**Kick-off: mapping drone for public survey offices**

The regional survey offices are tendering for a small electric fixed-wing drone, a tailless flying wing, to photograph land from the air. Their two-person crews now hire aircraft for this. We plan on 200 a year. It is a middle-priced product: price counts in the scoring, but so do repairs.

What the crews need:

- Carry a compact camera of 150 to 300 g, looking straight down. The body is 102 x 58 x 36 mm, with a lens 52 mm across and 20 mm long.
- Fly for 30 minutes at 60 km/h.
- Weigh no more than 3 kg at take-off and span no more than 1.4 m. No packed piece may be longer than 0.8 m, so that it all goes in a car.
- Be put together in the field without tools. Offices pool their spares, so any spare must fit any aircraft.
- Use the offices' 14.8 V, 5 Ah packs: 96 x 52 x 46 mm, 480 g, XT60 plug. Full-throttle drive power is 350 W.
- Take off from their bungee catapult. Its line ends in a 25 mm ring of 4 mm wire and pulls up to 250 N.
- Land on rough grass, with no strip.
- Stand a 3 g pull-up.
- Come down at 8 m/s or less if the drive fails over people.
- Talk to their 900 MHz ground stations.

Work is in dry weather, but the aircraft stands in summer sun all season.

We are a small-series airframe shop. We have no fibre lay-up, and this volume won't pay for injection moulds. Two assemblers build everything, so hand-built wings are out.

Please come back with a layout, the load cases, how each piece is made, and an honest list of what is still unproven.

**Design reasoning**

**1. Loads before shapes**

I budget 2,250 g and size the structure at the 3 kg limit. Wing area, counted through the body, is 0.34 m². With a lift coefficient of 0.75, 3 kg stalls at 13.7 m/s, below the 17 m/s cruise.

- Pull-up: 3 kg x 3 g x 37% of the area is 33 N on each wing. It acts 213 mm from the root, which gives 7.0 N m.
- Launch: 250 N on 2.25 kg is 111 m/s², so the lighter aircraft is worse for what it carries.
- Hard landing: I take 10 g.

**2. Split at the body's sides**

A one-piece wing breaks the 0.8 m limit. Two halves split on the centre line would fit, but the joint would cut through the camera bay. So a 241 mm wide pod holds everything heavy, and two wings plug into it.

The propeller goes at the back. In the nose it would meet the catapult line and the ground first. The price is a motor far aft, which puts the battery in the nose. The aircraft must balance 138 mm behind the root's leading edge. I estimate the neutral point at 155 mm, a margin of 5% of the 341 mm mean chord, which counts the pod's full length.

**3. Hollow foam wings on carbon rods**

Foam survives grass and needs little labour. Our grade is heavy, so pod and wings are hollow. A wing has 5 mm skins and seven moulded ribs at 60 mm pitch, and a glued panel closes it from below.

- Two solid 6 mm carbon rods, 206 mm apart, enter 8 mm carbon tubes that run right across the pod. I reckon half of the 7.0 N m on each, but even one rod alone would see 7.0 N m / 21.2 mm³ = 330 MPa, about a third of what pultruded carbon rod carries.
- One straight spar can't do the job: at this sweep the front rod's line leaves the leading edge 79 mm from the root. A separate 6 mm tube follows the sweep, and a printed joiner holds it beside the front rod.
- Root and flank ribs are routed to the same hole centres, so that wings should interchange. A nine-way D-sub connects as the wing slides on.
- A sprung 3 mm pin rises into a notch under the rear rod. The notch is 11.5 mm from the rod's inner end, where bending is small. A knob in a slot in the belly frees it.

**4. Elevons**

Each is about 285 x 36 mm and hinged by tape. At 25 m/s the full dynamic pressure, 383 Pa, puts 3.9 N on it, or 0.07 N m about the hinge. The servo gives 0.20 N m steady and 0.41 N m peak. Its arm and the horn both work at about 18 mm, so little is gained or lost between them.

**5. A propeller that survives landing**

The shaft is 77 mm above the ground and the blades reach 142 mm. Fixed blades could strike the ground on landing, so these fold aft when the motor stops.

- Full throttle needs about 0.32 N m and 23 A, against the motor's 0.33 N m and 24 A.
- With an 8 g blade's mass taken 50 mm from its pivot, 9,450 rpm pulls 580 N. Half of it goes to each cheek, which bends the 3 mm pivot to 290 N x 3.2 mm / 2.65 mm³ = 350 MPa. At its thread, which starts inside the blade, it is 290 N x 1.75 mm / 1.34 mm³ = 380 MPa. Class 10.9 yields at 940 MPa; fatigue in the thread still needs a spin test.
- The yoke is milled 7075. Its cheeks carry about 24 MPa beside the pivot hole.

**6. Nose: hook, battery, ballast**

The launch hook is 7.94 mm aluminium plate, with its tab in the plywood payload tray. The line from its throat to the balance point slopes 11 degrees, so a level pull raises the nose. A 250 N pull at 70 degrees below level bends its toe to about 80 MPa; near 75 degrees the ring starts to slide off. The hook is weakest at the stud's hole: 235 N x 22 mm / 23.6 mm³ = 220 MPa without help from the glue. The alloy yields at about 240 MPa, so the hook must be made deeper there.

Steel plates of 19 g sit on a stud ahead of the battery: four, for a 300 g camera. Each 32 g less would ask for one more, and for tools in the field, so lighter cameras are made up to 300 g instead. The stud takes ten, which leaves six for trimming in the shop.

**7. Camera**

Four silicone balls of 1.5 N/mm carry about 0.31 kg, which resonates at 22 Hz. Propeller shake near 85 Hz is cut to about a tenth. At launch the camera would swing 6 mm, so ears on its cradle meet the side frames after 2 mm.

**8. Coming down safely**

A commanded spiral costs no mass but needs working elevons and hits fast. A 1.2 m parachute needs only one small servo. At 3 kg and a drag coefficient of 0.8 it sinks at 7.3 m/s.

- A spring-loaded pilot chute pushes the hatch with 10 N. The catch puts about 7 N on the release arm. Friction there takes 0.03 N m, against the servo's 0.08 N m steady.
- A fixed hinge would leave the hatch standing in the lines' way. An open tongue lets it fly off on a tether.
- Two risers go to eyelets on the front tube and one to the rear tube, on either side of the balance point. Opening at 17 m/s pulls about 290 N with a shock factor of 1.8; each line holds 1.5 kN, but the printed blocks under the eyelets aren't worked out for this load, and must be pull-tested.
- Both 5 V supplies leave the battery ahead of the motor's fuses, so a motor fault leaves autopilot, elevons and release alive. A dead or unplugged pack would still stop drive and release together, so autopilot and release servo have a backup cell of their own on the power board, of 7.4 V and 0.2 Ah. They take up to 1.2 A at 5 V, or 7 W through a converter taken at 85%, so its 1.5 Wh last 12 minutes; the parachute comes down from 400 m in one. Pulling the pack's plug doesn't make the release dead, so the cell has a switch beside it, under the front hatch. The crew turns it on before each flight, and off before it pulls the pack. Cell and switch add 14 g and one more charge to check.

**How the pieces are made**

- Pod, belly, wings and wing panels: moulded foam, with draft on the cores. Side slides form the pod's tube bores.
- Hatches, hinge strip and tail cone: polycarbonate formed to 0.8 mm, then trimmed.
- Brackets, joiners, tip ribs, keypad panel and camera cradle: printed ASA, which stands sun and needs no mould.
- Frames and trays: laser-cut birch plywood, 2 and 3 mm.
- Root and flank ribs, fins and firewall: routed phenolic laminate.
- Elevons: cedar trailing-edge stock.
- Hook and motor plate: laser-cut aluminium. Ballast plates and the plates for lighter cameras: laser-cut steel, zinc plated.
- Propeller adapter, wing locks, eyelets and pitot tube: turned aluminium. Pushrods: threaded stainless wire.
- Keypad film, lens window and receiver seats: laser-cut polyester, acrylic and foam.
- Power board and keypad board: our own, on FR4.
- Bought: motor, servos, other electronics, rods, tubes, blades, parachute, connectors.

**Assembly and service**

1. Build payload tray, parachute floor with its release servo, bulkheads, side frames and firewall into one frame on two carbon longerons.
2. Glue wing locks and panel anchors into the pod, then this frame from below. Slide in the socket tubes, then add eyelets and flank ribs.
3. Lay the harness in the open pod and glue on the belly with its two side trays.
4. Fit motor, propeller adapter, tail cone, propeller and keypad.
5. Fit the pod's other electronics, camera, ballast and battery through the front hatch; they come out the same way. Pack the parachute.
6. Build each wing's rods, spar and connector as one frame, lay it in the wing and close the panel. Add servo, receiver, tip rib, elevon and fin.
7. Plug in the wings, screw in their locking plungers and check the balance.

**Check against the brief**

- Mass, 3 kg: to be weighed. Dense foam may bring it to about 2.7 kg with the wiring, well over my budget.
- Span, 1.4 m: met, 1,233 mm over the fin screws.
- Packed length, 0.8 m: met, 727 mm for the pod with blades folded.
- Endurance, 30 minutes: to be tested. 80% of 74 Wh allows 118 W. At 2.7 kg, with a glide ratio of 8 and a drive efficiency of 50% assumed, cruise asks 26.5 N x 16.7 m/s / 8 / 0.5 = 111 W. That leaves 7 W for the electronics and the climb, which is tight; at 3 kg, cruise alone would ask 123 W and miss. Lighter foam is the first remedy.
- Camera, 150 to 300 g: met for the body, and for a lens that narrows to 42 mm as drawn. One 52 mm wide to its end would strike the tray at its 50 mm hole, which must grow to 60 mm. The balance, the view through the window and the sharpness of the pictures are to be tested. Changing ballast needs a key and a spanner.
- Battery: met for size and plug.
- Drive power, 350 W: to be measured. The motor takes 14.8 V x 24 A = 355 W steadily, and I expect the propeller to ask about 340 W of it. A fresh pack would ask 16.8 V x 28 A = 470 W and 0.40 N m, above the motor's steady rating, so the autopilot, which reads the pack's volts and amps, caps the draw at 350 W. That holds the torque to 0.32 N m x (350 / 340)^(2/3) = 0.33 N m, and costs some climb on a fresh pack.
- Catapult, 250 N: to be pull-tested. The hook needs its deeper section first. Its glued seat is unproven, and so is the battery's hold: pad and strap take 0.48 kg x 111 m/s² = 53 N, with no stop behind the pack yet.
- 3 g: to be load-tested. The rods have margin; the printed joiner and the spar tube are unproven.
- Descent, 8 m/s: to be drop-tested, also with the pack unplugged and the release on its backup cell. A drag coefficient below 0.67 would miss, and ask for a larger canopy.
- No tools in the field: met for wings, hatches, battery and a change of camera. Each lighter camera gets a steel plate taped to its back that makes it up to 300 g, so that the stud keeps its four plates and its nut stays tight. A 150 g camera needs the thickest, 90 x 53 x 4 mm and 150 g. Its 4 mm on each side take 8 mm of the 30 mm by which the halves of the camera's strap overlap, so the strap still closes. The model carries the 300 g camera and doesn't have these plates yet.
- Pooled spares: the wings' fit is to be checked with a gauge.
- Grass landing: to be tested.
- 900 MHz radio: fitted; range to be tested.
- Sun: ASA suits it; the polycarbonate needs a UV-stabilised grade, not yet specified; heat inside the dark pod is to be tested, all the more as the lithium backup cell stays in there when the pack is out.
- Price, repairs and assembly hours: not costed; the foam moulds must be spread over 200 a year. Wings and electronics come out, but the harness lies behind a glued belly.

Other weak spots are the small stability margin, which depends on correct ballast, and the open cooling inlet and tail, which rule out rain.

design.py (build123d, millimetres) builds the pieces and their assembly, and ends with product, the parts list, where each made piece names the folder of its shop programs. Its other words: bodies: what moves as one, the first standing still; joins: how the copies of a body hold; joints: a tree, each at 0 in the pose drawn; after: joints that move first; holds_by: the pair that keeps a setting, or hand, or load; stops: copies that meet at the end of a range; loops: pins that close a linkage; cables: drawn only; order: each copy with the way it comes from, and how far; show: about six seconds of the product at work; comes_out: pulls right out; in_place: wound, tied or threaded where it sits; yearly: how many are made in a year; spec: the ratings, loads, sizes and flows of such a product; turn: leaves its place by turning; aside: pushed off its place meanwhile; drives: what moves each axis; tools: tool points with their payload; balances: it walks, flies, swims or balances. Part 1 of 4:

FILE: design.py
"""Mapping flying wing: a foam pod, two plug-in wings with elevons and tip fins, and a folding pusher propeller.

X is to starboard, Y forward, Z up. Airframe pieces are drawn about the datum: the leading edge of the wing root, on the centre line.
"""
import math
from functools import cache

from build123d import *


SIDES = (1, -1)  # starboard, port
DATUM = Pos(0, 0, 58.5)  # the belly rests on the floor
FAR = 100
DRAFT = 1
SEAM = 0.5
PLY, FRAME_T = 2, 3
RIB_T, FIN_T = 0.5, 1

# Pod lines: x, nose y, nose z, tail y, then the heights of the deck's Bezier poles and the depths of the belly's at the stations of the chord
STATIONS = (0, 0.07, 0.2, 0.38, 0.56, 0.74, 0.9, 0.99)
POD_LINES = [
    (0, 126, -30, -452, (10, 29, 48, 59, 53, 43, 49, 68.5), (50, 62, 62, 64, 56, 40, 19, 12.5)),
    (15, 124, -30, -451, (10, 29, 48, 58, 52, 42, 47, 65.5), (50, 62, 62, 64, 56, 40, 19, 12.5)),
    (30, 117, -29, -446, (9, 28, 46, 55, 49, 39, 41, 59.5), (49, 61, 61, 63, 54, 38, 18, 11.5)),
    (45, 105, -27, -431, (8, 25, 42, 50, 45, 35, 34, 49), (47, 58, 58, 60, 50, 34, 15, 9)),
    (60, 88, -24, -402, (6, 20, 36, 44, 40, 31, 27, 33), (41, 52, 52, 53, 43, 28, 13, 6)),
    (75, 66, -19, -383, (5, 15.5, 30, 39, 35, 25, 19, 19.5), (32, 41, 42, 42, 33, 20, 9, 3.5)),
    (90, 39, -11, -371, (6.5, 13.5, 28, 34, 28, 17, 11.5, 10.5), (21, 26.5, 29, 28.5, 21, 13, 6, 2)),
    (105, 12, -3, -364, (8, 13.5, 27, 31.5, 21.5, 9, 5, 6.5), (12.5, 16, 20.5, 20, 14, 7.5, 4, 0.5)),
    (120, 0, 0, -361, (9.5, 17, 28.5, 29.5, 16.5, 3, 2.5, 5.5), (8.5, 13, 18.5, 17.5, 12, 6.5, 3.5, 0)),
]
FLANK_X, TAIL_Y = 120, -410
EDGE = 1.6  # half the trailing edge, the least that foam fills
ROOT_REFLEX, TIP_REFLEX = 2, 3  # how far the trailing edge is swept up over the leading edge
VENT_D, VENT_HIGH = 4.5, 0.3  # the marks that the moulds' steam vents leave in the foam
POD_VENTS, POD_VENT_PITCH = [(110, -34, 12), (89, -34, 4), (89, -230, 5), (68, -328, 2)], 28  # rows: x, first y, count
DECK_WALL, BELLY_WALL = 6.5, 5
ROOM = [(24, 96), (49, 80), (67, 46), (110, -24), (110, -229), (66, -229), (38, -357), (38, -420)]
SHOULDER = [(74, -220), (109, -220), (100, -300), (82, -343), (54, -388), (44, -388), (44, -356)]  # lightening pockets
BAY_NOTCHES = [((56, -286), (28, 40)), ((42, -346), (24, 48))]  # in the walls between these and the parachute's bay, under its floor: middle, size
BELLY_PLAN = [(26, 101), (53, 84), (72, 48), (115, -22), (115, -226), (105, -302), (86, -346), (57, -393), (43, -393), (43, -425)]
FRONT_OPENING = [(20, 90), (49, 79), (62, 50), (62, -124)]
REAR_OPENING = [(62, -213), (30, -375)]
KEYPAD_OPENING = [(60, -153), (60, -193)]
SHELL, CONE_WALL = 0.8, 0.8
FRONT_HATCH_X, FRONT_HATCH_Y, FRONT_HATCH_Z, HATCH_CORNER = 78.5, -133, -2, 9
TONGUE_W, TONGUE_PLAY, TONGUE_BITE, TONGUE_GAPS = 16, 0.1, 3, (1, 2)  # the gaps under the foam lip, at its stem and its tip
REAR_HATCH = [(81, -205), (48, -382.5)]
HINGE_STRIP = [(47.8, -383.5), (45.6, -395)]
HATCH_HINGE_Y, HATCH_HINGE_Z, HATCH_OPENS, HATCH_LEAVES = -383.3, 48.1, 95, 150  # it turns about the strip's front edge until it stands upright, and flies off
HINGE_W, HINGE_T, HINGE_BITE, HINGE_LEAF, TETHER_EYE = 12, 2.4, 4, 22, (-367, 43.4, 2.6)  # its tongue; the eye: y, z, bore
HINGE_POCKET = (HINGE_W + 0.6, 4.3)  # in the deck: wide, and deep under the hinge line
GROOVE = [(54, -243), (100, -187), (100, -50)]
GROOVE_W, GROOVE_DEEP, GROOVE_BEND = 2.6, 2.2, 40
EYELET_D, EYELET_BORE, EYELET_HIGH, EYELET_FLOOR, EYELET_SHANK = 10, 6.5, 8, 1.5, (5.5, 12)  # a cup on a shank
EYELET_EDGE, EYELET_FLARE = 0.3, 0.5
RISER_PIN, RISER_PIN_HOLE, RISER_PINS_Z = (2.5, 10), 2.55, (5.2, -7)  # over the cup's shoulder: the riser's pin, and the one that locks the shank
INLET_AT, INLET = (66, 12), (30, 12)  # cooling air, straight ahead of the speed controller

# Frame
ROD_D, TUBE_D, ROD_Z, ROD_OUT = 6, 8, 2.5, 55
FRONT_ROD_Y, REAR_ROD_Y = -42, -248
FRONT_ROD_LONG, REAR_ROD_LONG = 86, 170
LONGERON_X, LONGERON_Z = 23, ROD_Z - (TUBE_D + ROD_D) / 2
FRONT_BULKHEAD_Y, REAR_BULKHEAD_Y = -126, -209  # their front faces
FRAME_X, FRAME_END, FRAME_BEAM, FRAME_SILL, FRAME_TABS = 54, -257, (-14, 11), 3, (6, -52)  # the side frames: inner face, rear end, heights through the bulkheads, top edge, the tray's tabs
RISER_BLOCK, RISER_BLOCK_Z, RISER_TAIL = (10, -56, -35), (-4, 9.4), 5  # width, from, to
FIREWALL_T, FIREWALL_BORE, BROACH_NUT = 3, 33, (4.2, 5.6, 1.5)  # the nut: hole, body, height
LOCK_X, LOCK_D, LOCK_BELOW, LOCK_ABOVE, LOCK_BORE, LOCK_EDGE = 77, 12, 10.5, 6, TUBE_D + 0.1, 0.4
PLUNGER_D, PLUNGER_THREAD, PLUNGER_HEAD, PLUNGER_PIN, PLUNGER_TRAVEL, LOCK_NOTCH, FINGER_SLOT = 6, 5.5, 4, 3, 3, (3.4, 1.7), (36, 20)  # the notch in the rear rod: wide, deep
DSUB_Y, DSUB_Z = -177, 3.5
DSUB_SHELL, DSUB_NOSE, DSUB_FLANGE, DSUB_BACK, DSUB_DEEP, DSUB_HOLES = (18.6, 9.4), (17.4, 8.2), (30.8, 12.5), (19, 10.7), 6, 25  # DE-9, IEC 60807
DSUB_FLANGE_T, DSUB_BLOCK, DSUB_BACKER = 1, (34, 13.6, DSUB_DEEP - RIB_T), (46, 13.6, 2)
FLOOR_Z, SIDE_TRAY_Z, SIDE_TRAY_X, SIDE_TRAY_W, SIDE_TRAY_FRONT = -43, -19.5, 73, 30, -2
CONTROLLER_TRAY_LONG, AVIONICS_TRAY_LONG = 68, 80
RAIL_W = 8
RAILS = [*[(side * x, *ends, FLOOR_Z) for side in SIDES for x, *ends in ((14, 72, 92), (35, -46, 60), (35, -100, -62))],
         (68, -66, -6, SIDE_TRAY_Z), (-68, -78, -6, SIDE_TRAY_Z)]  # x, from, to, top
HOOK_T, HOOK_THROAT, HOOK_MOUTH, HOOK_SLOPE, HOOK_TOE = 7.94, (110, -49.3), 6, 15, (6, 3.5)  # the launch hook, under the nose; its toe: long, thick
HOOK_TAB, HOOK_SEAT_Z, HOOK_FRONT, HOOK_SLOT_Y = (64.5, 72), -49, (119, -38), 75  # its tab in the tray, the seat of the stud's head, its upper front corner; where the belly's slot begins
CHUTE_FLOOR_Z, CHUTE_FLOOR_END = ROD_Z + TUBE_D / 2, -346
TAB = 16

# Payload and electronics. The aircraft balances 138 behind the datum. Its neutral point lies at 155 (148 without the fins), so the margin is 5% of the 341 mean chord.
BATTERY, BATTERY_Y, BATTERY_PAD, STRAP_T, STRAP_W, STRAP_SLOT_X = (96, 52, 46), 53, (28, 40, 1.5), 1, 20, 24
WEIGHT, WEIGHT_T, WEIGHT_Y, WEIGHTS, WEIGHT_STUD = (76, 48, 13), 3.04, 88, 4, (4, 45)  # for a 300 g camera; a lighter one carries a steel plate that makes it up to that. The stud takes 10, for trimming
BATTERY_STOP, BATTERY_STOP_Y = (WEIGHT[0], 12), BATTERY_Y + BATTERY[1] / 2 + 0.2  # low enough for a spanner on the weights' nut; its rear face
STOP_TAB, STOP_TAB_PITCH = 8, 34  # the tray stays whole between them, where the launch hook pulls
CAMERA, CAMERA_Y, LENS = (102, 58, 36), -5.5, (52, 42, 20)  # the lens: ring, barrel, length
DAMPER, DAMPER_FOOT, DAMPER_AT = (15, 18), 12, (43, 22)  # 1.5 N/mm each: the camera sags 0.5, resonates at 22 Hz, and gets a tenth of the propeller's 85 Hz shake in cruise
CRADLE_T, CRADLE_EAR, CRADLE_FENCE, CRADLE_WINDOW, CRADLE_WINDOW_PITCH = 2.4, 28, 14, (16, 24), 78
CRADLE_SWAY, CRADLE_DROP = 2, 3.5  # how far the cradle moves before the side frames stop it; the lens is then still 9 from its window
WINDOW_D, WINDOW_T, WINDOW_HOLE, WINDOW_Z, WINDOW_LEDGE = 54, 1.5, 46, -53.5, 4.5  # its top, under the ledge
BOARD_T = 1.6
POWER_BOARD, POWER_HOLES, POWER_Y, SPACER = (94, 64), (42.5, 27.5), -78.5, (5.5, 15)  # the spacer: flats, length
AUTOPILOT, AUTOPILOT_PAD = (84, 44, 12), (56, 30, 3)
AUTOPILOT_SOCKETS = {"supply": (-30, 4), "signals": (-10, 4), "camera": (10, 4), "keypad": (30, 4), "satellite": (-30, 15), "radio": (-10, 15), "airspeed": (10, 15), "control": (30, 15)}  # x, z
ESC, ESC_Y, ESC_SOCKET, PHASE_PITCH, MOTOR_PLUG = (28, 64, 11), -36, (-2, -22, 19, 8), 5, (20, 24, 8)
AVIONICS = {"radio": ((26, 44, 9), -28), "airspeed": ((22, 16, 10), -70)}  # size and y, on the port tray
SATELLITE, SATELLITE_PATCH, RECEIVER = (32, 32, 6), (25, 25, 4), (14, 22, 7)  # one in each wing, far from the radio and the motor's current
RECEIVER_SEAT, RECEIVER_WINDOW, SEAT_T, SEAT_GRIP = (160, -108, -4), (36, 36), 8, 0.5  # the middle of the seat's top; how much wider it is than its window
RELEASE_Y, RELEASE_CASE, RELEASE_OFFSET, RELEASE_LUGS, RELEASE_LUG_T, RELEASE_TOP = -224, (23, 12), 5.5, 29, 2, 9.5
CATCH_Y, CATCH_W, CATCH_LEAD_IN, RISER_X = -248, 10, 1.5, -14
PILOT_CHUTE_D, PILOT_CHUTE_Y, PILOT_CHUTE_Z = 56, -290, 27
XT60, XT60_PITCH, XT60_PIN = (16, 8, 24), 7.2, 4.5  # plug and socket mated
BACKUP, BACKUP_AT, BACKUP_SWITCH, BACKUP_SWITCH_AT = (34, 18, 12), (-16, 10), (12, 6, 6), (-16, 26)  # the backup cell and its switch, on the power board
POWER_PLUGS = {"battery": (29, 24), "motor": (32, -9), "right wing": (20, -26), "left wing": (-30, -26), "release": (-17, -26), "throttle": (31, -26), "supply": (-38, -14), "signals": (-25, -14)}

# Keypad
PANEL_Y, PANEL_TOP, PANEL_R, PANEL_SLOPE, PANEL_T = -173, 51.8, 115, 20, 3.5
PANEL_WIDE, PANEL_RUN, PANEL_CORNER = 51, 46, 8  # the run is measured down the straight slope from the arch
PANEL_WALL, PANEL_POCKET = 1.5, (29, 46, 4)  # hollow underneath, on each side of the mast: run, width, corner
FILM_T, FILM_WIDE, FILM_RUN, FILM_CORNER, FILM_NOTCH, FILM_FOOT, FILM_LOBE = 0.5, 44, 42, 7, 12, 21, 5.5
PANEL_SCREW_RUN, BUTTON_AT, BUTTON_D, BUTTON_PEGS, LAMP_D = 36, (16, -9), 13, 9, 3
LAMPS = {"green": (-9.5, 11.5), "blue": (-9.5, -6.5), "red": (17.5, 11)}
KEY_BOARD, KEY_BOARD_RUN, KEY_BOARD_DROP, KEY_HOLES, KEY_PLUG = (39, 36), 4.5, 7.5, [(3, 13), (3, -13)], (-3, 2)
ANCHOR_X, ANCHOR_D, ANCHOR_Z = 71, 12, 17
MAST_Y, MAST, MAST_TOP, MAST_FOOT, FOOT_Z = -159, (13, 14), 83, 18, 53
PITOT_Z, PITOT_D, PITOT_OUT, PITOT_LONG, PITOT_BORE, PITOT_TIP, HOSE_D = 76, 4, 12, 17, 1.6, 0.7, 4
SMA_D, SMA_HOLE, SMA_SEAT = 6.35, 6.5, 48  # 1/4-36 UNS
SMA_THREAD, SMA_COUPLING = 13, 5  # SMA to IEC 61169-15: the socket stands clear of its nut, so that the antenna seats on its end
ANTENNA_LONG = 104
LATCH_Y, LATCH_SCREWS, LATCH_PIN_Y, LATCH_TRAVEL, LATCH_DROP = -104, (6, 10), 20, 8, 10
LATCH_HOLE, LATCH_SLOT_W, LATCH_FLANGE = 2.4, 2.6, 6

# Wing
ROOT_X, TIP_X = FLANK_X + RIB_T, 614
ROOT_CHORD, TIP_CHORD, TIP_NOSE_Y, TIP_RISE = 361, 151, -261, 2
FOIL_STATIONS, STRAIGHT_RUN = (0, 0.14, 0.38, 0.6, 0.8), 52  # the stations divide the curved part
FOIL = {1: ((0.034, 0.059, 0.086, 0.045), 0.04), -1: ((0.031, 0.038, 0.062, 0.03), 0.085)}  # a reflexed section: heights in chords, and the slope of the straight run
WING_VENTS = (45, 20)  # pitch along a row, and from row to row
WING_WALL, WEB_LIP = 5, 3.2  # the skins, and what is left of them over the edge of the root web
TIP_RIB_T, TIP_RIB_RIM, TIP_RIB_FLOOR, TIP_RIB_BOSS = 5, 1.5, 0.8, 8
SPAR_FROM, SPAR_TO = (128, -49.5, ROD_Z), (594, -290, ROD_Z)
WEB_X, WEB_FROM, WEB_TO = ROOT_X + RIB_T + PLY, -35, -256  # its outer face
WEB_SLOT_Y, WEB_SLOT = -114, (68, 13)
JOINER, JOINER_T, TENON_Y, TENON_W = [(WEB_X, -37), (154, -37), (163, -60), (163, -65), (159, -72), (141, -63), (127, -72), (WEB_X, -72)], 10, -68, 8
WING_PANEL = [(116, -32), (166, -32), (602, -264), (602, -352), (116, -302)]
NOSE_BAY = [(172, -39), (584, -257), (584, -276), (172, -63)]  # ahead of the spar
MAIN_BAY = [(114, -76), (164, -76), (584, -293), (584, -344), (128, -297), (128, -256), (246, -256), (246, -240), (114, -240)]  # behind the spar, and round the rear rod
SERVO_BLOCK = [(306, -232), (342, -232), (342, -224), (387, -224), (387, -274), (342, -274), (342, -247), (306, -247)]
WING_RIB_X, WING_RIB_PITCH, WING_RIBS, WING_RIB_T, BAY_CORNER = 186, 60, 7, 5, 3  # moulded across the main bay, and glued to the panel
BUTTRESS, BUTTRESS_PITCH = (15, 5), 38  # two short ribs behind the connector's backer
SERVO_WINDOW, SERVO_WINDOW_X, COVER_LAP = (75, 41), 345.5, 6
SERVO_PLUG, SERVO_PLUG_AT, LEAD_W = (26, 3, 8), (323, -240.3), 5
LEAD_WAY = [(124, DSUB_Y), (230, -216), (285, -236.5), (305, -239.3), (346, -239.3)]
STRIP_T, STRIP_TO = 0.3, (26, 16)  # how far round the nose, at root and tip
ELEVON_X, ELEVON_CHORD, ELEVON_END, ELEVON_BEVEL, HINGE_GAP = 329, 36, 612.5, 42, 0.5
TAPE_W, TAPE_T = 25, 0.15
FIN_TOP = [(-259.5, 1.5), (-335, 75), (-422, 116)]
FIN_CORNER = [FIN_TOP[-1], (-432, 113.5), (-435, 105)]
FIN_REAR = [FIN_CORNER[-1], (-430.5, 58), (-426.5, 12)]
FIN_WAIST = [FIN_REAR[-1], (-429, 0), (-435.5, -10)]
FIN_HEEL = [FIN_WAIST[-1], (-436, -15), (-431.5, -17.5)]
FIN_KEEL = [FIN_HEEL[-1], (-343, -15), FIN_TOP[0]]
FIN_SCREWS, FIN_SLOT, FIN_SLOT_W = [(-281, 3.7), (-359, 3.7)], [(-318, 8), (-323.5, 3)], 2.4

# Elevon drive
LINK_X, SERVO_Y, SERVO_Z, ARM_R, ARM_T = 378, -256, 3, 18, 2
SERVO, SERVO_OFFSET, SERVO_LUGS, SERVO_SPLINE = (27, 28.5, 13), 7.25, 39, (5, 4)
SPLINE_TEETH, SPLINE_DEEP, ARM_OUT = 25, 0.3, 3
ARM_SLOT = (3.4, 32)
HORN_Y, HORN_PIN, HORN_PCD, HORN_HOLE, HORN_RIM, HORN_T = -368, (9.5, 18), 13, 2.2, 2.8, 1.5
HORN_SCREWS = [tuple(Vector(0, -HORN_PCD / 2).rotate(Axis.Z, turn))[:2] for turn in (0, 120, 240)]
BACKPLATE_Z = -10.5  # flush with the screws' tips
PUSHROD_LONG, PUSHROD_WIRE, PUSHROD_THREAD = 72, 1.8, 10
CLEVIS_GAP, CLEVIS_WIDE, CLEVIS_HIGH, CLEVIS_FORK, CLEVIS_LONG, KEEPER_AT = 2.6, 4, 3.6, 14, 23, 6

# Propeller drive
SHAFT_Z, YOKE_TURN = 18.5, 10
PLATE_T, PLATE, PLATE_HOLES = 1.9, (50, 28), (21, 10)
MOTOR_D, MOTOR_LONG, SHAFT_D = 35, 54, 5
MOTOR_HOLES = [(12.5, 0), (-12.5, 0), (0, 9.5), (0, -9.5)]  # 35 mm outrunner base, M3 at 25 and 19
MOTOR_Y = TAIL_Y - FIREWALL_T - PLATE_T
ADAPTER_FLANGE, ADAPTER_BOSS, ADAPTER_PCD, ADAPTER_HOLE, ADAPTER_PILOT = (23, 2.5), (13.5, 10), 18, 2.2, 4
STUD_D, STUD_FIT, STUD_PLAIN, STUD_END, YOKE_BORE = 6, 5.96, 17, 31, 6
DOWEL_X, DOWEL_SEAT, DOWEL_PLAY = 4.8, 1.98, 2.1
PIVOT_X, YOKE_T, YOKE_H, FORK_W, YOKE_WINDOW, STOP_BAR, STOP_Z, CUTTER_R = 23.5, 8, 13, 8, (8, 16), (16, 19.5), (7, 9.5), 1.7
BLADE_PITCH, PIVOT_HOLE, PIVOT_BOLT = 203, 3.1, (3, 16, 10)  # the bolt: diameter, length, plain shank; its end stands out of the yoke and balances its head
BLADE = [(8.5, 6.8, 0, 6), (13, 12, -1, 4.8), (21, 22, -2.5, 3.4), (33, 26, -3, 2.8), (48, 25, -2.5, 2.4), (66, 22, -2, 2), (85, 18, -0.5, 1.6), (102, 13, 1, 1.3), (113, 8, 2.5, 1),
         (118.5, 3, 4, 0.7)]  # from the pivot, chord, sweep, thickness
CONE_SEAM = [(0, 45.3), (20, 42.3), (38, 34), (50, 23), (55, 10), (54.5, -1), (40, -9.7), (20, -14.3), (0, -15.4)]
CONE_ROWS = [(TAIL_Y - 0.3, 0), (-440, 0.45), (-470, 1)]  # y, how round
CONE_END_R, CONE_NOSE = 24, 3
CONE_MOUTH, CONE_SCREW_Y, CONE_HOLE, LUG = 39.5, -418, 2.9, (10, 10, 6.4)


# Shared sketches and surfaces

def outline(points, radius=0):
    clockwise = sum((b[0] - a[0]) * (b[1] + a[1]) for a, b in zip(points, [*points[1:], points[0]])) > 0
    with BuildSketch() as sketch:
        Polygon(*(points[::-1] if clockwise else points), align=None)
        if radius:
            fillet(sketch.vertices(), radius)
    return sketch.face()


def plan(half, radius=0):
    """An outline that is the same to port and starboard."""
    return outline([*half, *[(-x, y) for x, y in reversed(half)]], radius)


def prism(face, low, high, taper=0):
    with BuildPart() as part:
        extrude(Pos(0, 0, low) * face, high - low, dir=(0, 0, 1), taper=taper)
    return part.part


def corners(x, y):
    return [(i * x, j * y) for i in SIDES for j in SIDES]


def sector(inner, outer, start, end):
    with BuildSketch() as sketch:
        with BuildLine():
            arcs = [CenterArc((0, 0), radius, start, end - start) for radius in (inner, outer)]
            for t in (0, 1):
                Line(arcs[0] @ t, arcs[1] @ t)
        make_face()
    return sketch.face()


def facing(origin, normal):
    """A place whose Z is the normal and whose X stays as near to starboard as it can."""
    z = Vector(normal).normalized()
    return Plane(origin, x_dir=Vector(1, 0, 0) - z * z.X, z_dir=z).location


@cache
def pod_skin():
    sections = []
    for side, rows in ((-1, POD_LINES[:0:-1]), (1, POD_LINES)):
        for x, nose, droop, tail, deck, belly in rows:
            at = lambda f, z: (side * x, nose + (tail - nose) * f, z)
            sections.append(Wire([
                Edge.make_bezier(at(0, droop), *map(at, STATIONS, deck), at(1, ROOT_REFLEX + EDGE)),
                Edge.make_line(at(1, ROOT_REFLEX + EDGE), at(1, ROOT_REFLEX - EDGE)),
                Edge.make_bezier(at(1, ROOT_REFLEX - EDGE), *[at(f, -h) for f, h in zip(STATIONS, belly)][::-1], at(0, droop))]))
    return Solid.make_loft(sections)


def sunk(depth):
    """The pod's skin, let down by that depth; a negative depth raises it."""
    return Pos(0, 0, -depth) * pod_skin()


def surface(solid, x, y, way=1):
    """The place on top of a solid (way 1) or under it (way -1), with Z along its normal."""
    point, normal = max(solid.find_intersection_points(Axis((x, y, -FAR), (0, 0, 1))), key=lambda hit: way * hit[0].Z)
    return facing(point, normal * math.copysign(1, way * normal.Z))


@cache
def deck_z(x, y):
    return surface(pod_skin(), x, y).position.Z


def vent_marks(skin, points):
    with BuildPart() as part:
        with Locations(*[surface(skin, x, y) * Pos(0, 0, VENT_HIGH) for x, y in points]):
            Cone(VENT_D / 2 + 1, VENT_D / 2, 1, align=(Align.CENTER, Align.CENTER, Align.MAX))
    return part.part


def front_hatch_room(gap=0):
    x = FRONT_HATCH_X + gap
    face = outline([(x, 2 * FAR), (-x, 2 * FAR), (-x, FRONT_HATCH_Y - gap), (x, FRONT_HATCH_Y - gap)], HATCH_CORNER + gap)
    return prism(face, FRONT_HATCH_Z - gap, FAR)


def rear_hatch_plan():
    with BuildSketch() as sketch:
        add(plan(REAR_HATCH))
        fillet(sketch.vertices().group_by(Axis.Y)[-1], HATCH_CORNER)
    return sketch.face()


def hinge_strip_plan():
    with BuildSketch() as sketch:
        add(plan(HINGE_STRIP))
        fillet(sketch.vertices().group_by(Axis.Y)[0], 4)
    return sketch.face()


def rear_rebate_plan():
    with BuildSketch() as sketch:
        add(plan([REAR_HATCH[0], HINGE_STRIP[1]]))
        fillet(sketch.vertices().group_by(Axis.Y)[-1], HATCH_CORNER)
        fillet(sketch.vertices().group_by(Axis.Y)[0], 4)
        offset(amount=SEAM)
    return sketch.face()


def groove_plan(side):
    with BuildSketch() as sketch:
        with BuildLine():
            FilletPolyline(*[(side * x, y) for x, y in GROOVE], radius=GROOVE_BEND)
            offset(amount=GROOVE_W / 2)
        make_face()
    return sketch.face()


def dsub_outline(size):
    long, high = size
    with BuildSketch() as sketch:
        Trapezoid(long, high, 80, rotation=180)
        fillet(sketch.vertices(), high / 4)
    return sketch.face()


def flank(side, x, y, z):
    """A plane across the span, facing outboard, with its Y up."""
    return Plane((side * x, y, z), x_dir=(0, side, 0), z_dir=(side, 0, 0))


def slope(side):
    """The top of the keypad panel where its arch runs into the straight slope."""
    a = math.radians(PANEL_SLOPE)
    return Pos(side * PANEL_R * math.sin(a), PANEL_Y, PANEL_TOP - PANEL_R * (1 - math.cos(a))) * Rot(0, side * PANEL_SLOPE, 0)


def arch(top, bottom, run, wide, corner):
    """A band that follows the keypad panel, between two heights over its top."""
    at = lambda side, u, h: tuple((slope(side) * Pos(u * side, 0, h)).position)[::2]
    with BuildPart() as part:
        with BuildSketch(Plane.XZ.offset(-PANEL_Y)):
            with BuildLine():
                for h in (top, bottom):
                    ThreePointArc(at(-1, 0, h), (0, PANEL_TOP + h), at(1, 0, h))
                for side in SIDES:
                    Polyline(at(side, 0, top), at(side, run, top), at(side, run, bottom), at(side, 0, bottom))
            make_face()
        extrude(amount=wide / 2, both=True)
        fillet([e for e in part.edges() if abs(e.length - (top - bottom)) < 0.01 and abs(e.center().X) > PANEL_R / 2], corner)
    return part.part


# Pod

@cache
def pod_room():
    with BuildPart() as part:
        add(prism(plan(ROOM, 6), -65, 60, DRAFT / 2))
        for side in SIDES:
            add(prism(outline([(side * x, y) for x, y in SHOULDER], 4), -40, 45, DRAFT / 2))
        with BuildSketch(Plane.XY.offset(ROD_Z)):
            for (x, y), size in BAY_NOTCHES:
                with Locations(*[(side * x, y) for side in SIDES]):
                    Rectangle(*size)
        extrude(amount=-40, taper=-DRAFT)
        add(sunk(DECK_WALL), mode=Mode.INTERSECT)
        with Locations(*[(side * ANCHOR_X, PANEL_Y, ANCHOR_Z) for side in SIDES]):
            Cone(ANCHOR_D / 2 + 4, ANCHOR_D / 2 + 4.5, 30, align=(Align.CENTER, Align.CENTER, Align.MIN), mode=Mode.SUBTRACT)
        with Locations(*[(side * LOCK_X, REAR_ROD_Y, ROD_Z - LOCK_BELOW) for side in SIDES]):
            Cone(LOCK_D / 2 + 5, LOCK_D / 2 + 5.7, 40, align=(Align.CENTER, Align.CENTER, Align.MIN), mode=Mode.SUBTRACT)
        with BuildSketch(Plane.XY.offset(HATCH_HINGE_Z - HINGE_POCKET[1] - BELLY_WALL)):
            with Locations((0, REAR_OPENING[-1][1] - 1)):
                RectangleRounded(HINGE_W + 10, 25, 3, align=(Align.CENTER, Align.MAX))
        extrude(amount=10, taper=-DRAFT, mode=Mode.SUBTRACT)
    return part.part


def flank_cores(side):
    """What the mould's side slide leaves open: the connector's window, and bores in which the tubes lie loose until the flank ribs set their pitch."""
    with BuildPart() as part:
        for y, deep in ((FRONT_ROD_Y, 20), (REAR_ROD_Y, 66)):
            with BuildSketch(flank(side, FLANK_X + 1, y, ROD_Z)):
                Circle(TUBE_D / 2 + 0.15)
            extrude(amount=-deep)
        with BuildSketch(flank(side, ROOT_X, DSUB_Y, DSUB_Z)):
            RectangleRounded(*[size + 0.6 for size in DSUB_BLOCK[:2]], 1)
        extrude(amount=-14)
    return part.part


def pod_seats():
    """For the parachute hatch's tongue, the launch hook, the eyelets, the keypad's anchors and the wing locks."""
    with BuildPart() as part:
        with Locations((0, HINGE_STRIP[1][1], HATCH_HINGE_Z - HINGE_POCKET[1])):
            Box(HINGE_POCKET[0], 30, 10, align=(Align.CENTER, Align.MIN, Align.MIN))
        with Locations((0, HOOK_FRONT[0] + 0.1, HOOK_FRONT[1] + 0.05)):
            Box(HOOK_T + 0.2, 30, 20, align=(Align.CENTER, Align.MAX, Align.MAX))
        for side in SIDES:
            with Locations((side * GROOVE[-1][0], GROOVE[-1][1], RISER_BLOCK_Z[1] - 1)):
                Cylinder(EYELET_D / 2 + 0.15, 2 * EYELET_HIGH, align=(Align.CENTER, Align.CENTER, Align.MIN))
            with Locations((side * ANCHOR_X, PANEL_Y, 10)):
                Cylinder(ANCHOR_D / 2 + 0.1, 30, align=(Align.CENTER, Align.CENTER, Align.MIN))
            with Locations((side * LOCK_X, REAR_ROD_Y, ROD_Z + LOCK_ABOVE)):
                Cylinder(LOCK_D / 2 + 0.1, 40, align=(Align.CENTER, Align.CENTER, Align.MAX))
    return part.part


@cache
def make_pod():
    belly_rebate = prism(plan(BELLY_PLAN, 8), -FAR, 0) - sunk(-BELLY_WALL)
    hatch_rebates = [rebate - sunk(SHELL) for rebate in (front_hatch_room(SEAM), prism(rear_rebate_plan(), 0, FAR))]
    keypad_rebate = arch(10, -PANEL_T, PANEL_RUN + SEAM, PANEL_WIDE + 2 * SEAM, PANEL_CORNER + SEAM)
    openings = [prism(plan(opening, 6), -10, 60, -DRAFT / 2) for opening in (FRONT_OPENING, KEYPAD_OPENING, REAR_OPENING)]
    grooves = [prism(groove_plan(side), 0, FAR) - sunk(GROOVE_DEEP) for side in SIDES]
    with BuildPart() as part:
        add(pod_skin())
        split(bisect_by=Plane.XZ.offset(-TAIL_Y), keep=Keep.BOTTOM)
        add(vent_marks(pod_skin(), [(side * x, y - POD_VENT_PITCH * k) for side in SIDES for x, y, count in POD_VENTS for k in range(count)]))
        add([belly_rebate, pod_room(), *hatch_rebates, keypad_rebate, *openings, *grooves, *map(flank_cores, SIDES), pod_seats()], mode=Mode.SUBTRACT)
    return part.part


@cache
def make_belly():
    with BuildPart() as part:
        with BuildPart(mode=Mode.PRIVATE) as hollow:
            add(sunk(-BELLY_WALL))
            for x, rear, front, top in RAILS:
                with BuildSketch(Plane.XY.offset(top)):
                    with Locations((x, (rear + front) / 2)):
                        RectangleRounded(RAIL_W, front - rear, 3)
                extrude(amount=-30, taper=-2 * DRAFT, mode=Mode.SUBTRACT)
            with Locations((0, CAMERA_Y, WINDOW_Z + WINDOW_LEDGE)):
                Cylinder(WINDOW_D / 2 + 4, 15, align=(Align.CENTER, Align.CENTER, Align.MAX), mode=Mode.SUBTRACT)
        with BuildSketch(Plane.XY.offset(-FAR)):
            add(plan(BELLY_PLAN, 8))
            offset(amount=-0.15)
            with Locations((0, CAMERA_Y)):
                Circle(WINDOW_HOLE / 2, mode=Mode.SUBTRACT)
            for (x, y), size in ((INLET_AT, INLET), *[((side * LOCK_X, REAR_ROD_Y), FINGER_SLOT) for side in SIDES]):
                with Locations((x, y)):
                    SlotOverall(*size, rotation=90, mode=Mode.SUBTRACT)
            with Locations((0, HOOK_SLOT_Y)):
                Rectangle(HOOK_T + 0.4, FAR, align=(Align.CENTER, Align.MIN), mode=Mode.SUBTRACT)
        extrude(amount=FAR)
        split(bisect_by=Plane.XZ.offset(-TAIL_Y), keep=Keep.BOTTOM)
        add(pod_skin(), mode=Mode.INTERSECT)
        add(hollow.part, mode=Mode.SUBTRACT)
        with Locations((0, CAMERA_Y, WINDOW_Z)):
            Cylinder(WINDOW_D / 2 + 0.3, 15, align=(Align.CENTER, Align.CENTER, Align.MAX), mode=Mode.SUBTRACT)
    return part.part


def deck_shell(room, top=0, thick=SHELL):
    with BuildPart() as part:
        add(room)
        add(sunk(top), mode=Mode.INTERSECT)
        add(sunk(top + thick), mode=Mode.SUBTRACT)
    return part.part


@cache
def latch_place():
    return surface(pod_skin(), 0, LATCH_Y) * Pos(0, 0, -SHELL - 0.4)


def latch_holes():
    return [(x, LATCH_Y + y) for x, y in corners(*LATCH_SCREWS)]


def latch_slot():
    return (0, LATCH_Y + LATCH_PIN_Y - 0.3), (0, LATCH_Y + LATCH_PIN_Y + LATCH_TRAVEL)


@cache
def make_front_hatch():
    with BuildPart() as part:
        add(deck_shell(front_hatch_room()))
        with BuildSketch():
            with Locations(*latch_holes()):
                Circle(LATCH_HOLE / 2)
            a, b = latch_slot()
            with Locations((0, (a[1] + b[1]) / 2)):
                SlotCenterToCenter(b[1] - a[1], LATCH_SLOT_W, rotation=90)
        extrude(amount=FAR, mode=Mode.SUBTRACT)
    return part.part


@cache
def make_rear_hatch():
    return deck_shell(prism(rear_hatch_plan(), 0, FAR))


@cache
def make_hinge_strip():
    return deck_shell(prism(hinge_strip_plan(), 0, FAR))


def make_hatch_hinge():
    """An open hinge: its tongue lies under the hinge strip, and swings out from under it as the hatch rises, so nothing stays standing in the lines' way. The tether is tied through its eye."""
    y, z, bore = TETHER_EYE
    edge = HINGE_STRIP[0][1]
    top, tip, front = deck_z(0, edge) - SHELL, edge - HINGE_BITE, edge + HINGE_LEAF
    with BuildPart() as part:
        with BuildSketch(Plane.YZ):
            add(outline([(front, top + 2), (tip, top + 2), (tip, top - 1), (tip + 1.5, top - 2), (edge, top - HINGE_T), (y, top - HINGE_T), (front, top - 1)]))
            with Locations((y, z)):
                Circle(bore / 2 + 1.8)
                Circle(bore / 2, mode=Mode.SUBTRACT)
        extrude(amount=HINGE_W / 2, both=True)
        add(sunk(SHELL + 0.05), mode=Mode.INTERSECT)
    return part.part


def make_hatch_tongue():
    """Its stem stands against the foam lip, so the latched hatch can't creep forward; its top falls away as steeply as the hatch climbs when it is slid off."""
    stem = FRONT_OPENING[0][1] - TONGUE_PLAY
    root, tip = [(y, deck_z(0, y) - DECK_WALL - gap) for y, gap in zip((stem, stem + TONGUE_BITE), TONGUE_GAPS)]
    top = deck_z(0, stem - 14) - SHELL - 1.2
    with BuildPart() as part:
        with BuildSketch(Plane.YZ):
            add(outline([(stem - 14, top), (stem - 14, top - 3), (stem - 4, 10), (stem - 4, tip[1] - 2), (tip[0], tip[1] - 2), tip, root, (stem, top)]))
        extrude(amount=TONGUE_W / 2, both=True)
        add(sunk(SHELL + 0.05), mode=Mode.INTERSECT)
    return part.part


def make_hatch_catch():
    foot = CHUTE_FLOOR_Z + PLY + RELEASE_TOP + ARM_OUT - ARM_T / 2 - 0.3
    with BuildPart() as part:
        with BuildSketch(Plane.YZ):
            add(outline([(CATCH_Y, 60), (CATCH_Y, foot - 3), (CATCH_Y + 11, foot - 3), (CATCH_Y + 11, foot), (CATCH_Y + 3, foot),
                         (CATCH_Y + 3, 40), (CATCH_Y + 16, 47), (CATCH_Y + 16, 60)]))
        extrude(amount=CATCH_W / 2, both=True)
        chamfer([e for e in part.edges().filter_by(Axis.Y) if abs(e.center().Z - foot) < 0.01], CATCH_LEAD_IN)
        add(sunk(SHELL + 0.05), mode=Mode.INTERSECT)
    return part.part


def make_latch():
    x, y = LATCH_SCREWS
    with BuildPart() as part:
        with BuildSketch():
            RectangleRounded(2 * x + 6, 2 * y + 8, 2)
        extrude(amount=-LATCH_FLANGE)
        with BuildSketch(Plane.XY.offset(-1)):
            with Locations((0, 9)):
                Rectangle(6, 46)
        extrude(amount=-LATCH_DROP - 1.5)
        with Locations(*corners(x, y)):
            Hole(1, LATCH_FLANGE)
        with BuildSketch(Plane.XZ.offset(-LATCH_PIN_Y - LATCH_TRAVEL - 1)):
            with Locations((0, -LATCH_DROP)):
                Circle(1.05)
        extrude(amount=60, mode=Mode.SUBTRACT)
        with BuildSketch(Plane.XY.offset(-LATCH_DROP - 1.05)):
            with Locations((0, LATCH_PIN_Y + LATCH_TRAVEL / 2)):
                SlotCenterToCenter(LATCH_TRAVEL, 2.06, rotation=90)
        extrude(amount=LATCH_DROP + 2, mode=Mode.SUBTRACT)
    return part.part


def make_latch_bolt():
    with BuildPart() as part:
        with Locations((0, LATCH_PIN_Y, -LATCH_DROP - 1)):
            Cylinder(1, LATCH_DROP + 14, align=(Align.CENTER, Align.CENTER, Align.MIN))
            fillet(part.edges().sort_by(Axis.Z)[-1], 0.6)
        with BuildSketch(Plane.XZ.offset(-LATCH_PIN_Y)):
            with Locations((0, -LATCH_DROP)):
                Circle(0.95)
        extrude(amount=45)
        chamfer(part.edges().sort_by(Axis.Y)[0], 0.5)
    return part.part


def eyelet_profile():
    """Radius and height, from the shank's end to the rim; z = 0 is the cup's shoulder."""
    (shank, long), cup, edge = EYELET_SHANK, EYELET_D / 2, EYELET_EDGE
    return [(shank / 2 - edge, -long), (shank / 2, edge - long), (shank / 2, 0), (cup, 0), (cup, EYELET_HIGH - edge), (cup - edge, EYELET_HIGH)]


@cache
def make_eyelet():
    """The riser is looped round a steel pin across its cup, where it is seen and renewed from outside. A second pin locks the shank in the riser block."""
    bore = EYELET_BORE / 2
    with BuildPart() as part:
        add(turned((0, -EYELET_SHANK[1]), *eyelet_profile(), (bore + EYELET_FLARE, EYELET_HIGH), (bore, EYELET_HIGH - EYELET_FLARE), (bore, EYELET_FLOOR), (0, EYELET_FLOOR)))
        with Locations(*[(0, 0, z) for z in RISER_PINS_Z]):
            Cylinder(RISER_PIN_HOLE / 2, 2 * EYELET_D, rotation=(0, 90, 0), mode=Mode.SUBTRACT)
    return part.part


# Frame

@cache
def make_tube(outer, bore, long):
    with BuildPart() as part:
        Cylinder(outer / 2, long, align=(Align.CENTER, Align.CENTER, Align.MIN))
        chamfer(part.edges().filter_by(GeomType.CIRCLE), 0.4)
        if bore:
            Cylinder(bore / 2, 3 * long, mode=Mode.SUBTRACT)
    return part.part


def make_socket_tube(locks=False):
    with BuildPart() as part:
        add(make_tube(TUBE_D, ROD_D + 0.1, 2 * ROOT_X))
        if locks:
            with BuildSketch(Plane.XZ):
                with Locations(*[(0, ROOT_X + side * LOCK_X) for side in SIDES]):
                    Circle(PLUNGER_PIN / 2 + 0.15)
            extrude(amount=TUBE_D, mode=Mode.SUBTRACT)
    return part.part


@cache
def make_rear_wing_rod():
    """The wing lock's pin enters the notch under its inner end, where it is hardly bent."""
    wide, deep = LOCK_NOTCH
    with BuildPart() as part:
        add(make_tube(ROD_D, 0, REAR_ROD_LONG))
        with Locations((0, -ROD_D / 2, LOCK_X - ROOT_X + ROD_OUT)):
            Box(ROD_D, 2 * deep, wide, mode=Mode.SUBTRACT)
    return part.part


@cache
def make_wing_lock():
    with BuildPart() as part:
        with Locations((0, 0, -LOCK_BELOW)):
            Cylinder(LOCK_D / 2, LOCK_BELOW + LOCK_ABOVE, align=(Align.CENTER, Align.CENTER, Align.MIN))
        chamfer(part.edges().filter_by(GeomType.CIRCLE), LOCK_EDGE)
        Cylinder(LOCK_BORE / 2, 2 * LOCK_D, rotation=(0, 90, 0), mode=Mode.SUBTRACT)
        Cylinder(PLUNGER_D / 2, LOCK_BELOW, align=(Align.CENTER, Align.CENTER, Align.MAX), mode=Mode.SUBTRACT)  # M6
    return part.part


@cache
def make_plunger():
    """An indexing plunger's body; z = 0 is its shoulder."""
    with BuildPart() as part:
        with BuildSketch():
            RegularPolygon(4, 6, major_radius=False)
        extrude(amount=-PLUNGER_HEAD)
        Cylinder(PLUNGER_D / 2, PLUNGER_THREAD, align=(Align.CENTER, Align.CENTER, Align.MIN))
        Cylinder(PLUNGER_PIN / 2 + 0.03, 3 * PLUNGER_THREAD, mode=Mode.SUBTRACT)
        Cylinder(2, 2 * PLUNGER_TRAVEL, mode=Mode.SUBTRACT)
    return part.part


@cache
def make_plunger_pin():
    pin, knob, tip = PLUNGER_PIN / 2, -PLUNGER_HEAD, LOCK_BELOW - ROD_D / 2 + LOCK_NOTCH[1] - 0.2
    return turned((0, knob - 5.5), (4.5, knob - 5.5), (5, knob - 5), (5, knob - 3.5), (3, knob - 2), (3, knob), (pin, knob), (pin, 0), (1.95, 0), (1.95, 2), (pin, 2), (pin, tip - 0.2), (pin - 0.2, tip), (0, tip))


@cache
def make_riser_block():
    """It rings the front tube, and the eyelet's shank is pinned into it; its tail lies in the front bulkhead, so that the riser's pull can't turn it."""
    (wide, rear, front), (low, top) = RISER_BLOCK, RISER_BLOCK_Z
    end = FRONT_BULKHEAD_Y - PLY
    with BuildPart() as part:
        with BuildSketch(Plane.YZ):
            add(outline([(front, low), (front, top - 4), (front - 4, top), (rear, top), (rear, low)]))
            with Locations((FRONT_ROD_Y, ROD_Z)):
                Circle(TUBE_D / 2 + 0.1, mode=Mode.SUBTRACT)
            with Locations((GROOVE[-1][1], top + RISER_PINS_Z[1])):
                Circle(RISER_PIN[0] / 2 + 0.1, mode=Mode.SUBTRACT)
        extrude(amount=wide / 2, both=True)
        with BuildSketch(Plane.YZ):
            add(outline([(rear, low), (rear, top - 1), (end + 8, low + RISER_TAIL), (end, low + RISER_TAIL), (end, low)]))
        extrude(amount=RISER_TAIL / 2, both=True)
        with Locations((0, GROOVE[-1][1], top)):
            Hole(EYELET_SHANK[0] / 2 + 0.1)
    return part.part


@cache
def make_side_frame():
    """Both socket tubes pass through it, so that wings and parachute carry the trays and bulkheads by wood, not by foam. Its notch stops the camera's cradle."""
    low, high = FRAME_BEAM
    bulkhead, ledge = FRONT_BULKHEAD_Y, PAYLOAD_TOP + DAMPER[1] + 4
    with BuildPart() as part:
        with BuildSketch():
            add(outline([(24, ledge), (24, FLOOR_Z + 4), (18, FLOOR_Z), (-66, FLOOR_Z), (bulkhead, FLOOR_Z + 5), (bulkhead, low), (FRAME_END, low), (FRAME_END, high), (bulkhead + 2, high), (bulkhead + 6, FRAME_SILL),
                         (FRONT_ROD_Y - 10, FRAME_SILL), (FRONT_ROD_Y - 7, high), (FRONT_ROD_Y + 7, high), (FRONT_ROD_Y + 15, ledge)]))
            with Locations((FRONT_ROD_Y, ROD_Z), (REAR_ROD_Y, ROD_Z)):
                Circle(TUBE_D / 2 + 0.1, mode=Mode.SUBTRACT)
            with Locations((CAMERA_Y, PAYLOAD_TOP + DAMPER[1] - CRADLE_DROP)):
                Rectangle(CRADLE_EAR + 2 * CRADLE_SWAY, 20, align=(Align.CENTER, Align.MIN), mode=Mode.SUBTRACT)
            with Locations(*[(y, FLOOR_Z) for y in FRAME_TABS]):
                Rectangle(TAB + 0.2, 2 * PLY, mode=Mode.SUBTRACT)
            with Locations((-86, -18)):
                RectangleRounded(50, 24, 6, mode=Mode.SUBTRACT)  # leads to the side bays
            with Locations(((bulkhead + REAR_BULKHEAD_Y) / 2, (low + high) / 2)):
                SlotOverall(60, 11, mode=Mode.SUBTRACT)
            with Locations(((REAR_BULKHEAD_Y + REAR_ROD_Y) / 2 + 1, (low + high) / 2)):
                SlotOverall(22, 11, mode=Mode.SUBTRACT)
        extrude(amount=FRAME_T)
    return part.part


def make_launch_hook():
    """Its throat lies outside the skin where the nose sweeps up, so ring and line touch no foam at any angle of pull, and its toe stays above the belly's lowest point.
    The line through throat and balance point holds the nose 11 degrees up. The tab takes the pull into the tray; the trim weights' stud is locked in its thread, and clamps it there."""
    (rear, tab), (front, top), (long, thick), wall = HOOK_TAB, HOOK_FRONT, HOOK_TOE, ROOM[0][1]
    throat, gap = Pos(*HOOK_THROAT) * Rot(0, 0, HOOK_SLOPE), HOOK_MOUTH / 2
    at = lambda u, v: tuple((throat * Pos(u, v)).position)[:2]
    with BuildPart() as part:
        with BuildSketch():
            add(outline([(rear, FLOOR_Z - 3), (rear, FLOOR_Z + PLY), (tab, FLOOR_Z + PLY), (tab, FLOOR_Z), (wall, FLOOR_Z), (wall + top - FLOOR_Z, top), (front, top), (front, top - 3),
                         at(gap + thick, 0), at(0, 0), at(0, gap), at(-16, gap), (WEIGHT_Y + 4.5, HOOK_SEAT_Z), (WEIGHT_Y - 4.5, HOOK_SEAT_Z)]))
            with Locations(throat):
                add(sector(gap, gap + thick, -90, 0))
                with Locations((0, -gap - thick / 2)):
                    SlotCenterPoint((-long / 2, 0), (0, 0), thick)
                Circle(gap, mode=Mode.SUBTRACT)
        extrude(amount=HOOK_T)
        with Locations(Pos(WEIGHT_Y, FLOOR_Z, HOOK_T / 2) * Rot(-90, 0, 0)):
            Hole(WEIGHT_STUD[0] / 2)  # M4
    return part.part


@cache
def make_trim_weight():
    rear, front, long = WEIGHT
    with BuildPart() as part:
        with BuildSketch():
            add(plan([(front / 2, long / 2), (rear / 2, -long / 2)], 2))
            Circle(WEIGHT_STUD[0] / 2 + 0.25, mode=Mode.SUBTRACT)
        extrude(amount=WEIGHT_T)
    return part.part

def make_battery_stop():
    """It keeps the pack off the steel trim weights, and those from turning on their stud."""
    with BuildPart() as part:
        with BuildSketch() as profile:
            Rectangle(*BATTERY_STOP, align=(Align.CENTER, Align.MIN))
            fillet(profile.vertices().group_by(Axis.Y)[-1], 8)
            with GridLocations(STOP_TAB_PITCH, 0, 2, 1):
                Rectangle(STOP_TAB, PLY, align=(Align.CENTER, Align.MAX))
        extrude(amount=PLY)
    return part.part


def bulkhead_outline(y):
    wide = ROOM[3][0] - 1.3
    across = [wide * k / 8 for k in range(-8, 9)]
    roof = [(x, min(deck_z(abs(x), y - t) for t in (0, PLY)) - DECK_WALL - 0.1) for x in across]
    floor = [(x, surface(pod_skin(), abs(x), y - PLY, -1).position.Z + BELLY_WALL + 0.1) for x in across]
    with BuildSketch() as sketch:
        with BuildLine():
            for row in (roof, floor):
                for k in range(0, 16, 2):
                    ThreePointArc(*row[k:k + 3])
            Line(roof[0], floor[0])
            Line(roof[-1], floor[-1])
        make_face()
        with Locations(*[(side * LONGERON_X, LONGERON_Z) for side in SIDES]):
            Circle(ROD_D / 2 + 0.1, mode=Mode.SUBTRACT)
        with Locations(*[(side * (FRAME_X + FRAME_T / 2), sum(FRAME_BEAM) / 2) for side in SIDES]):
            Rectangle(FRAME_T + 0.2, FRAME_BEAM[1] - FRAME_BEAM[0] + 0.2, mode=Mode.SUBTRACT)
        for x, z, size in ((45, 0, (10, 28, 4)), (76, 2, (28, 22, 6))):  # leads and cooling air
            with Locations(*[(side * x, z) for side in SIDES]):
                RectangleRounded(*size, mode=Mode.SUBTRACT)
        with Locations((0, -25)):
            RectangleRounded(70, 20, 8, mode=Mode.SUBTRACT)
    return sketch.face()


@cache
def make_front_bulkhead():
    bolt = (latch_place() * Pos(0, FRONT_BULKHEAD_Y - LATCH_Y, -LATCH_DROP)).position
    with BuildPart() as part:
        with BuildSketch():
            add(bulkhead_outline(FRONT_BULKHEAD_Y))
            with Locations((0, 23)):
                SlotOverall(68, 14, mode=Mode.SUBTRACT)
            with Locations(*[(side * GROOVE[-1][0], RISER_BLOCK_Z[0] + RISER_TAIL / 2) for side in SIDES]):
                Rectangle(RISER_TAIL + 0.2, RISER_TAIL + 0.2, mode=Mode.SUBTRACT)
            with Locations((0, bolt.Z - 0.8)):
                SlotOverall(4.2, 3, rotation=90, mode=Mode.SUBTRACT)  # the latch bolt's keep
        extrude(amount=PLY)
    return part.part


@cache
def make_rear_bulkhead():
    with BuildPart() as part:
        with BuildSketch():
            add(bulkhead_outline(REAR_BULKHEAD_Y))
            with Locations(*[(side * 28, CHUTE_FLOOR_Z + PLY / 2) for side in SIDES]):
                Rectangle(TAB + 0.2, PLY + 0.2, mode=Mode.SUBTRACT)
            with Locations((0, 24)):
                RectangleRounded(72, 20, 8, mode=Mode.SUBTRACT)
            with Locations((0, -1)):
                RectangleRounded(28, 18, 6, mode=Mode.SUBTRACT)
        extrude(amount=PLY)
    return part.part


def side_tray(long):
    with BuildPart() as part:
        with BuildSketch():
            with Locations((0, -long / 2)):
                RectangleRounded(SIDE_TRAY_W, long, 5)
        extrude(amount=PLY)
    return part.part


def make_avionics_tray():
    return side_tray(AVIONICS_TRAY_LONG)


def make_payload_tray():
    with BuildPart() as part:
        with BuildSketch():
            add(plan([(20, 94), (43, 62), (FRAME_X, 24), (FRAME_X, -68), (48, -76), (48, -112)], 4))
            with Locations(*[(0, y) for y in FRAME_TABS]):
                Rectangle(2 * (FRAME_X + FRAME_T), TAB)
            with Locations((0, CAMERA_Y)):
                Circle(LENS[1] / 2 + 4, mode=Mode.SUBTRACT)
            with Locations(*[(side * STRAP_SLOT_X, BATTERY_Y) for side in SIDES]):
                SlotOverall(STRAP_W + 4, 3, rotation=90, mode=Mode.SUBTRACT)
            with Locations(*[(x, POWER_Y + y) for x, y in corners(*POWER_HOLES)]):
                Circle(1.65, mode=Mode.SUBTRACT)
            with Locations((0, WEIGHT_Y)):
                Circle(WEIGHT_STUD[0] / 2 + 0.1, mode=Mode.SUBTRACT)
            with Locations((0, BATTERY_STOP_Y + PLY / 2)), GridLocations(STOP_TAB_PITCH, 0, 2, 1):
                Rectangle(STOP_TAB + 0.2, PLY + 0.2, mode=Mode.SUBTRACT)
            with Locations((0, sum(HOOK_TAB) / 2)):
                Rectangle(HOOK_T + 0.2, HOOK_TAB[1] - HOOK_TAB[0] + 0.2, mode=Mode.SUBTRACT)
            with Locations(*[(side * 19, POWER_Y) for side in SIDES]):
                RectangleRounded(22, 50, 8, mode=Mode.SUBTRACT)
        extrude(amount=PLY)
    return part.part


def make_controller_tray():
    return side_tray(CONTROLLER_TRAY_LONG)


def release_screws():
    return [(side * RELEASE_LUGS / 2 - RELEASE_OFFSET, 0) for side in SIDES]


def make_parachute_floor():
    (x0, y0), (x1, y1) = ROOM[5:7]
    wall = lambda y: (x0 + (x1 - x0) * (y - y0) / (y1 - y0) - 0.85, y)
    front = REAR_BULKHEAD_Y - PLY
    with BuildPart() as part:
        with BuildSketch():
            add(plan([(28 - TAB / 2, front), (28 - TAB / 2, front + PLY), (28 + TAB / 2, front + PLY), (28 + TAB / 2, front), (40, front), (40, -228),
                      (FRAME_X, -238), (FRAME_X, -280), wall(-282), wall(CHUTE_FLOOR_END)]))
            with Locations((-RELEASE_OFFSET, RELEASE_Y)):
                Rectangle(RELEASE_CASE[0] + 0.6, RELEASE_CASE[1] + 0.6, mode=Mode.SUBTRACT)
            with Locations(*[(x, RELEASE_Y + y) for x, y in release_screws()]):
                Circle(1.15, mode=Mode.SUBTRACT)
            with Locations((RISER_X, REAR_ROD_Y)):
                SlotOverall(13, 3, rotation=90, mode=Mode.SUBTRACT)  # the third riser is tied round the tube through it
            with Locations((-26, -276), (26, -276), (0, -310)):
                Circle(19, mode=Mode.SUBTRACT)
        extrude(amount=PLY)
    return part.part


def cone_section(y, rounding, inset=0):
    points = []
    for x, z in [*CONE_SEAM, *[(-x, z) for x, z in CONE_SEAM[-2:0:-1]]]:
        ray = Vector(x, 0, z - SHAFT_Z)
        points.append(Vector(0, y, SHAFT_Z) + ray.normalized() * (ray.length + (CONE_END_R - ray.length) * rounding - inset))
    return Wire([Edge.make_spline(points, periodic=True, parameters=list(range(len(points) + 1)))])


@cache
def cone_body(inset=0):
    with BuildPart() as part:
        add(Solid.make_loft([cone_section(y + inset * rounding, rounding, inset) for y, rounding in CONE_ROWS]))
        fillet(part.edges().sort_by(Axis.Y)[0], CONE_NOSE - inset)
    return part.solid()


@cache
def cone_screw_place(way):
    return surface(cone_body(), 0, CONE_SCREW_Y, way)


@cache
def make_tail_cone():
    with BuildPart() as part:
        add(cone_body())
        add(cone_body(CONE_WALL), mode=Mode.SUBTRACT)
        with BuildSketch(Plane.XZ.offset(-CONE_ROWS[-1][0] - 3)):
            with Locations((0, SHAFT_Z)):
                Circle(CONE_MOUTH / 2)
        extrude(amount=5, mode=Mode.SUBTRACT)
        for way in SIDES:
            with Locations(cone_screw_place(way)):
                Hole(CONE_HOLE / 2, 3)
    return part.part


def make_cone_lug(way):
    wide, long, high = LUG
    seat = cone_screw_place(way)
    with BuildPart() as part:
        with Locations((0, TAIL_Y - FIREWALL_T - long / 2, seat.position.Z - way * CONE_WALL)):
            Box(wide, long, 2 * high)
        add(cone_body(CONE_WALL + 0.1), mode=Mode.INTERSECT)
        with Locations(seat):
            Hole(1.75, 12)
    return part.part


@cache
def make_firewall():
    rim = cone_section(0, 0.06, CONE_WALL + 0.3).edge()
    points = [(p.X, p.Z - SHAFT_Z) for p in (rim.position_at(k / 32) for k in range(33))]
    with BuildPart() as part:
        with BuildSketch():
            with BuildLine():
                for k in range(0, 32, 2):
                    ThreePointArc(*points[k:k + 3])
            make_face()
            Circle(FIREWALL_BORE / 2, mode=Mode.SUBTRACT)
            with Locations(*corners(*PLATE_HOLES)):
                Circle(BROACH_NUT[0] / 2, mode=Mode.SUBTRACT)
            with Locations(*[(side * LONGERON_X, LONGERON_Z - SHAFT_Z) for side in SIDES]):
                Circle(ROD_D / 2 + 0.05, mode=Mode.SUBTRACT)
            with Locations((0, -15)):
                RectangleRounded(MOTOR_PLUG[0] + 4, 20, 3, mode=Mode.SUBTRACT)  # the motor comes away with its leads and their plug
            with Locations(*[(side * 33, -2) for side in SIDES]):
                SlotOverall(26, 12, rotation=90, mode=Mode.SUBTRACT)  # cooling air
        extrude(amount=FIREWALL_T)
    return part.part


def make_motor_plate():
    with BuildPart() as part:
        with BuildSketch():
            RectangleRounded(*PLATE, 4)
            Circle(5, mode=Mode.SUBTRACT)
            with Locations(*MOTOR_HOLES, *corners(*PLATE_HOLES)):
                Circle(1.65, mode=Mode.SUBTRACT)
            with PolarLocations(12, 4, 45):
                Circle(2.5, mode=Mode.SUBTRACT)
        extrude(amount=PLATE_T)
    return part.part


# Keypad and antenna

def mast_foot(wide):
    with BuildSketch() as sketch:
        with Locations((0, PANEL_Y)):
            Circle(wide / 2)
            Rectangle(wide, FILM_WIDE / 2 + 1, align=(Align.CENTER, Align.MIN))
    return sketch.face()


def panel_screw_places():
    return [slope(side) * Pos(side * PANEL_SCREW_RUN, 0, 0) for side in SIDES]


@cache
def make_keypad_panel():
    with BuildPart() as part:
        add(arch(0, -PANEL_T, PANEL_RUN, PANEL_WIDE, PANEL_CORNER))
        with BuildPart(mode=Mode.SUBTRACT):
            add(arch(-PANEL_WALL, -PANEL_T - 1, *PANEL_POCKET))
            with Locations((0, PANEL_Y, SMA_SEAT + 0.4)):
                Box(MAST_FOOT + 2, FAR, PANEL_T, align=(Align.CENTER, Align.CENTER, Align.MIN), mode=Mode.SUBTRACT)
        add(prism(mast_foot(MAST_FOOT), PANEL_TOP - 2, FOOT_Z))
        with BuildPart() as mast:
            with BuildSketch(Plane.XY.offset(FOOT_Z)):
                with Locations((0, MAST_Y)):
                    RectangleRounded(*MAST, 5.5)
            extrude(amount=MAST_TOP - FOOT_Z)
            fillet(mast.edges().group_by(Axis.Z)[-1], 5)
        with Locations((0, PANEL_Y, SMA_SEAT)):
            Cylinder(6, 3, align=(Align.CENTER, Align.CENTER, Align.MIN))
        with Locations((0, PANEL_Y, FOOT_Z)):
            Hole(SMA_HOLE / 2, 10)
        with Locations((0, MAST_Y, PITOT_Z + 2.5)):
            Cylinder(HOSE_D / 2, 40, align=(Align.CENTER, Align.CENTER, Align.MAX), mode=Mode.SUBTRACT)  # the pitot hose is sealed into it
        with Locations(Pos(0, MAST_Y, PITOT_Z) * Rot(-90, 0, 0)):
            Cylinder(PITOT_D / 2 + 0.1, MAST[1], align=(Align.CENTER, Align.CENTER, Align.MIN), mode=Mode.SUBTRACT)
        with Locations(*panel_screw_places()):
            Hole(1.7, PANEL_T)
        with Locations(slope(1)):
            with Locations(BUTTON_AT):
                Hole(BUTTON_D / 2 + 0.3, 5)
            with Locations(*LAMPS.values()):
                Hole(LAMP_D / 2 + 0.1, 5)
            with Locations(*[(u, v, -KEY_BOARD_DROP) for u, v in KEY_HOLES]):
                Cylinder(3, KEY_BOARD_DROP - 1, align=(Align.CENTER, Align.CENTER, Align.MIN))
                Cylinder(0.85, 6, align=(Align.CENTER, Align.CENTER, Align.MIN), mode=Mode.SUBTRACT)
    return part.part
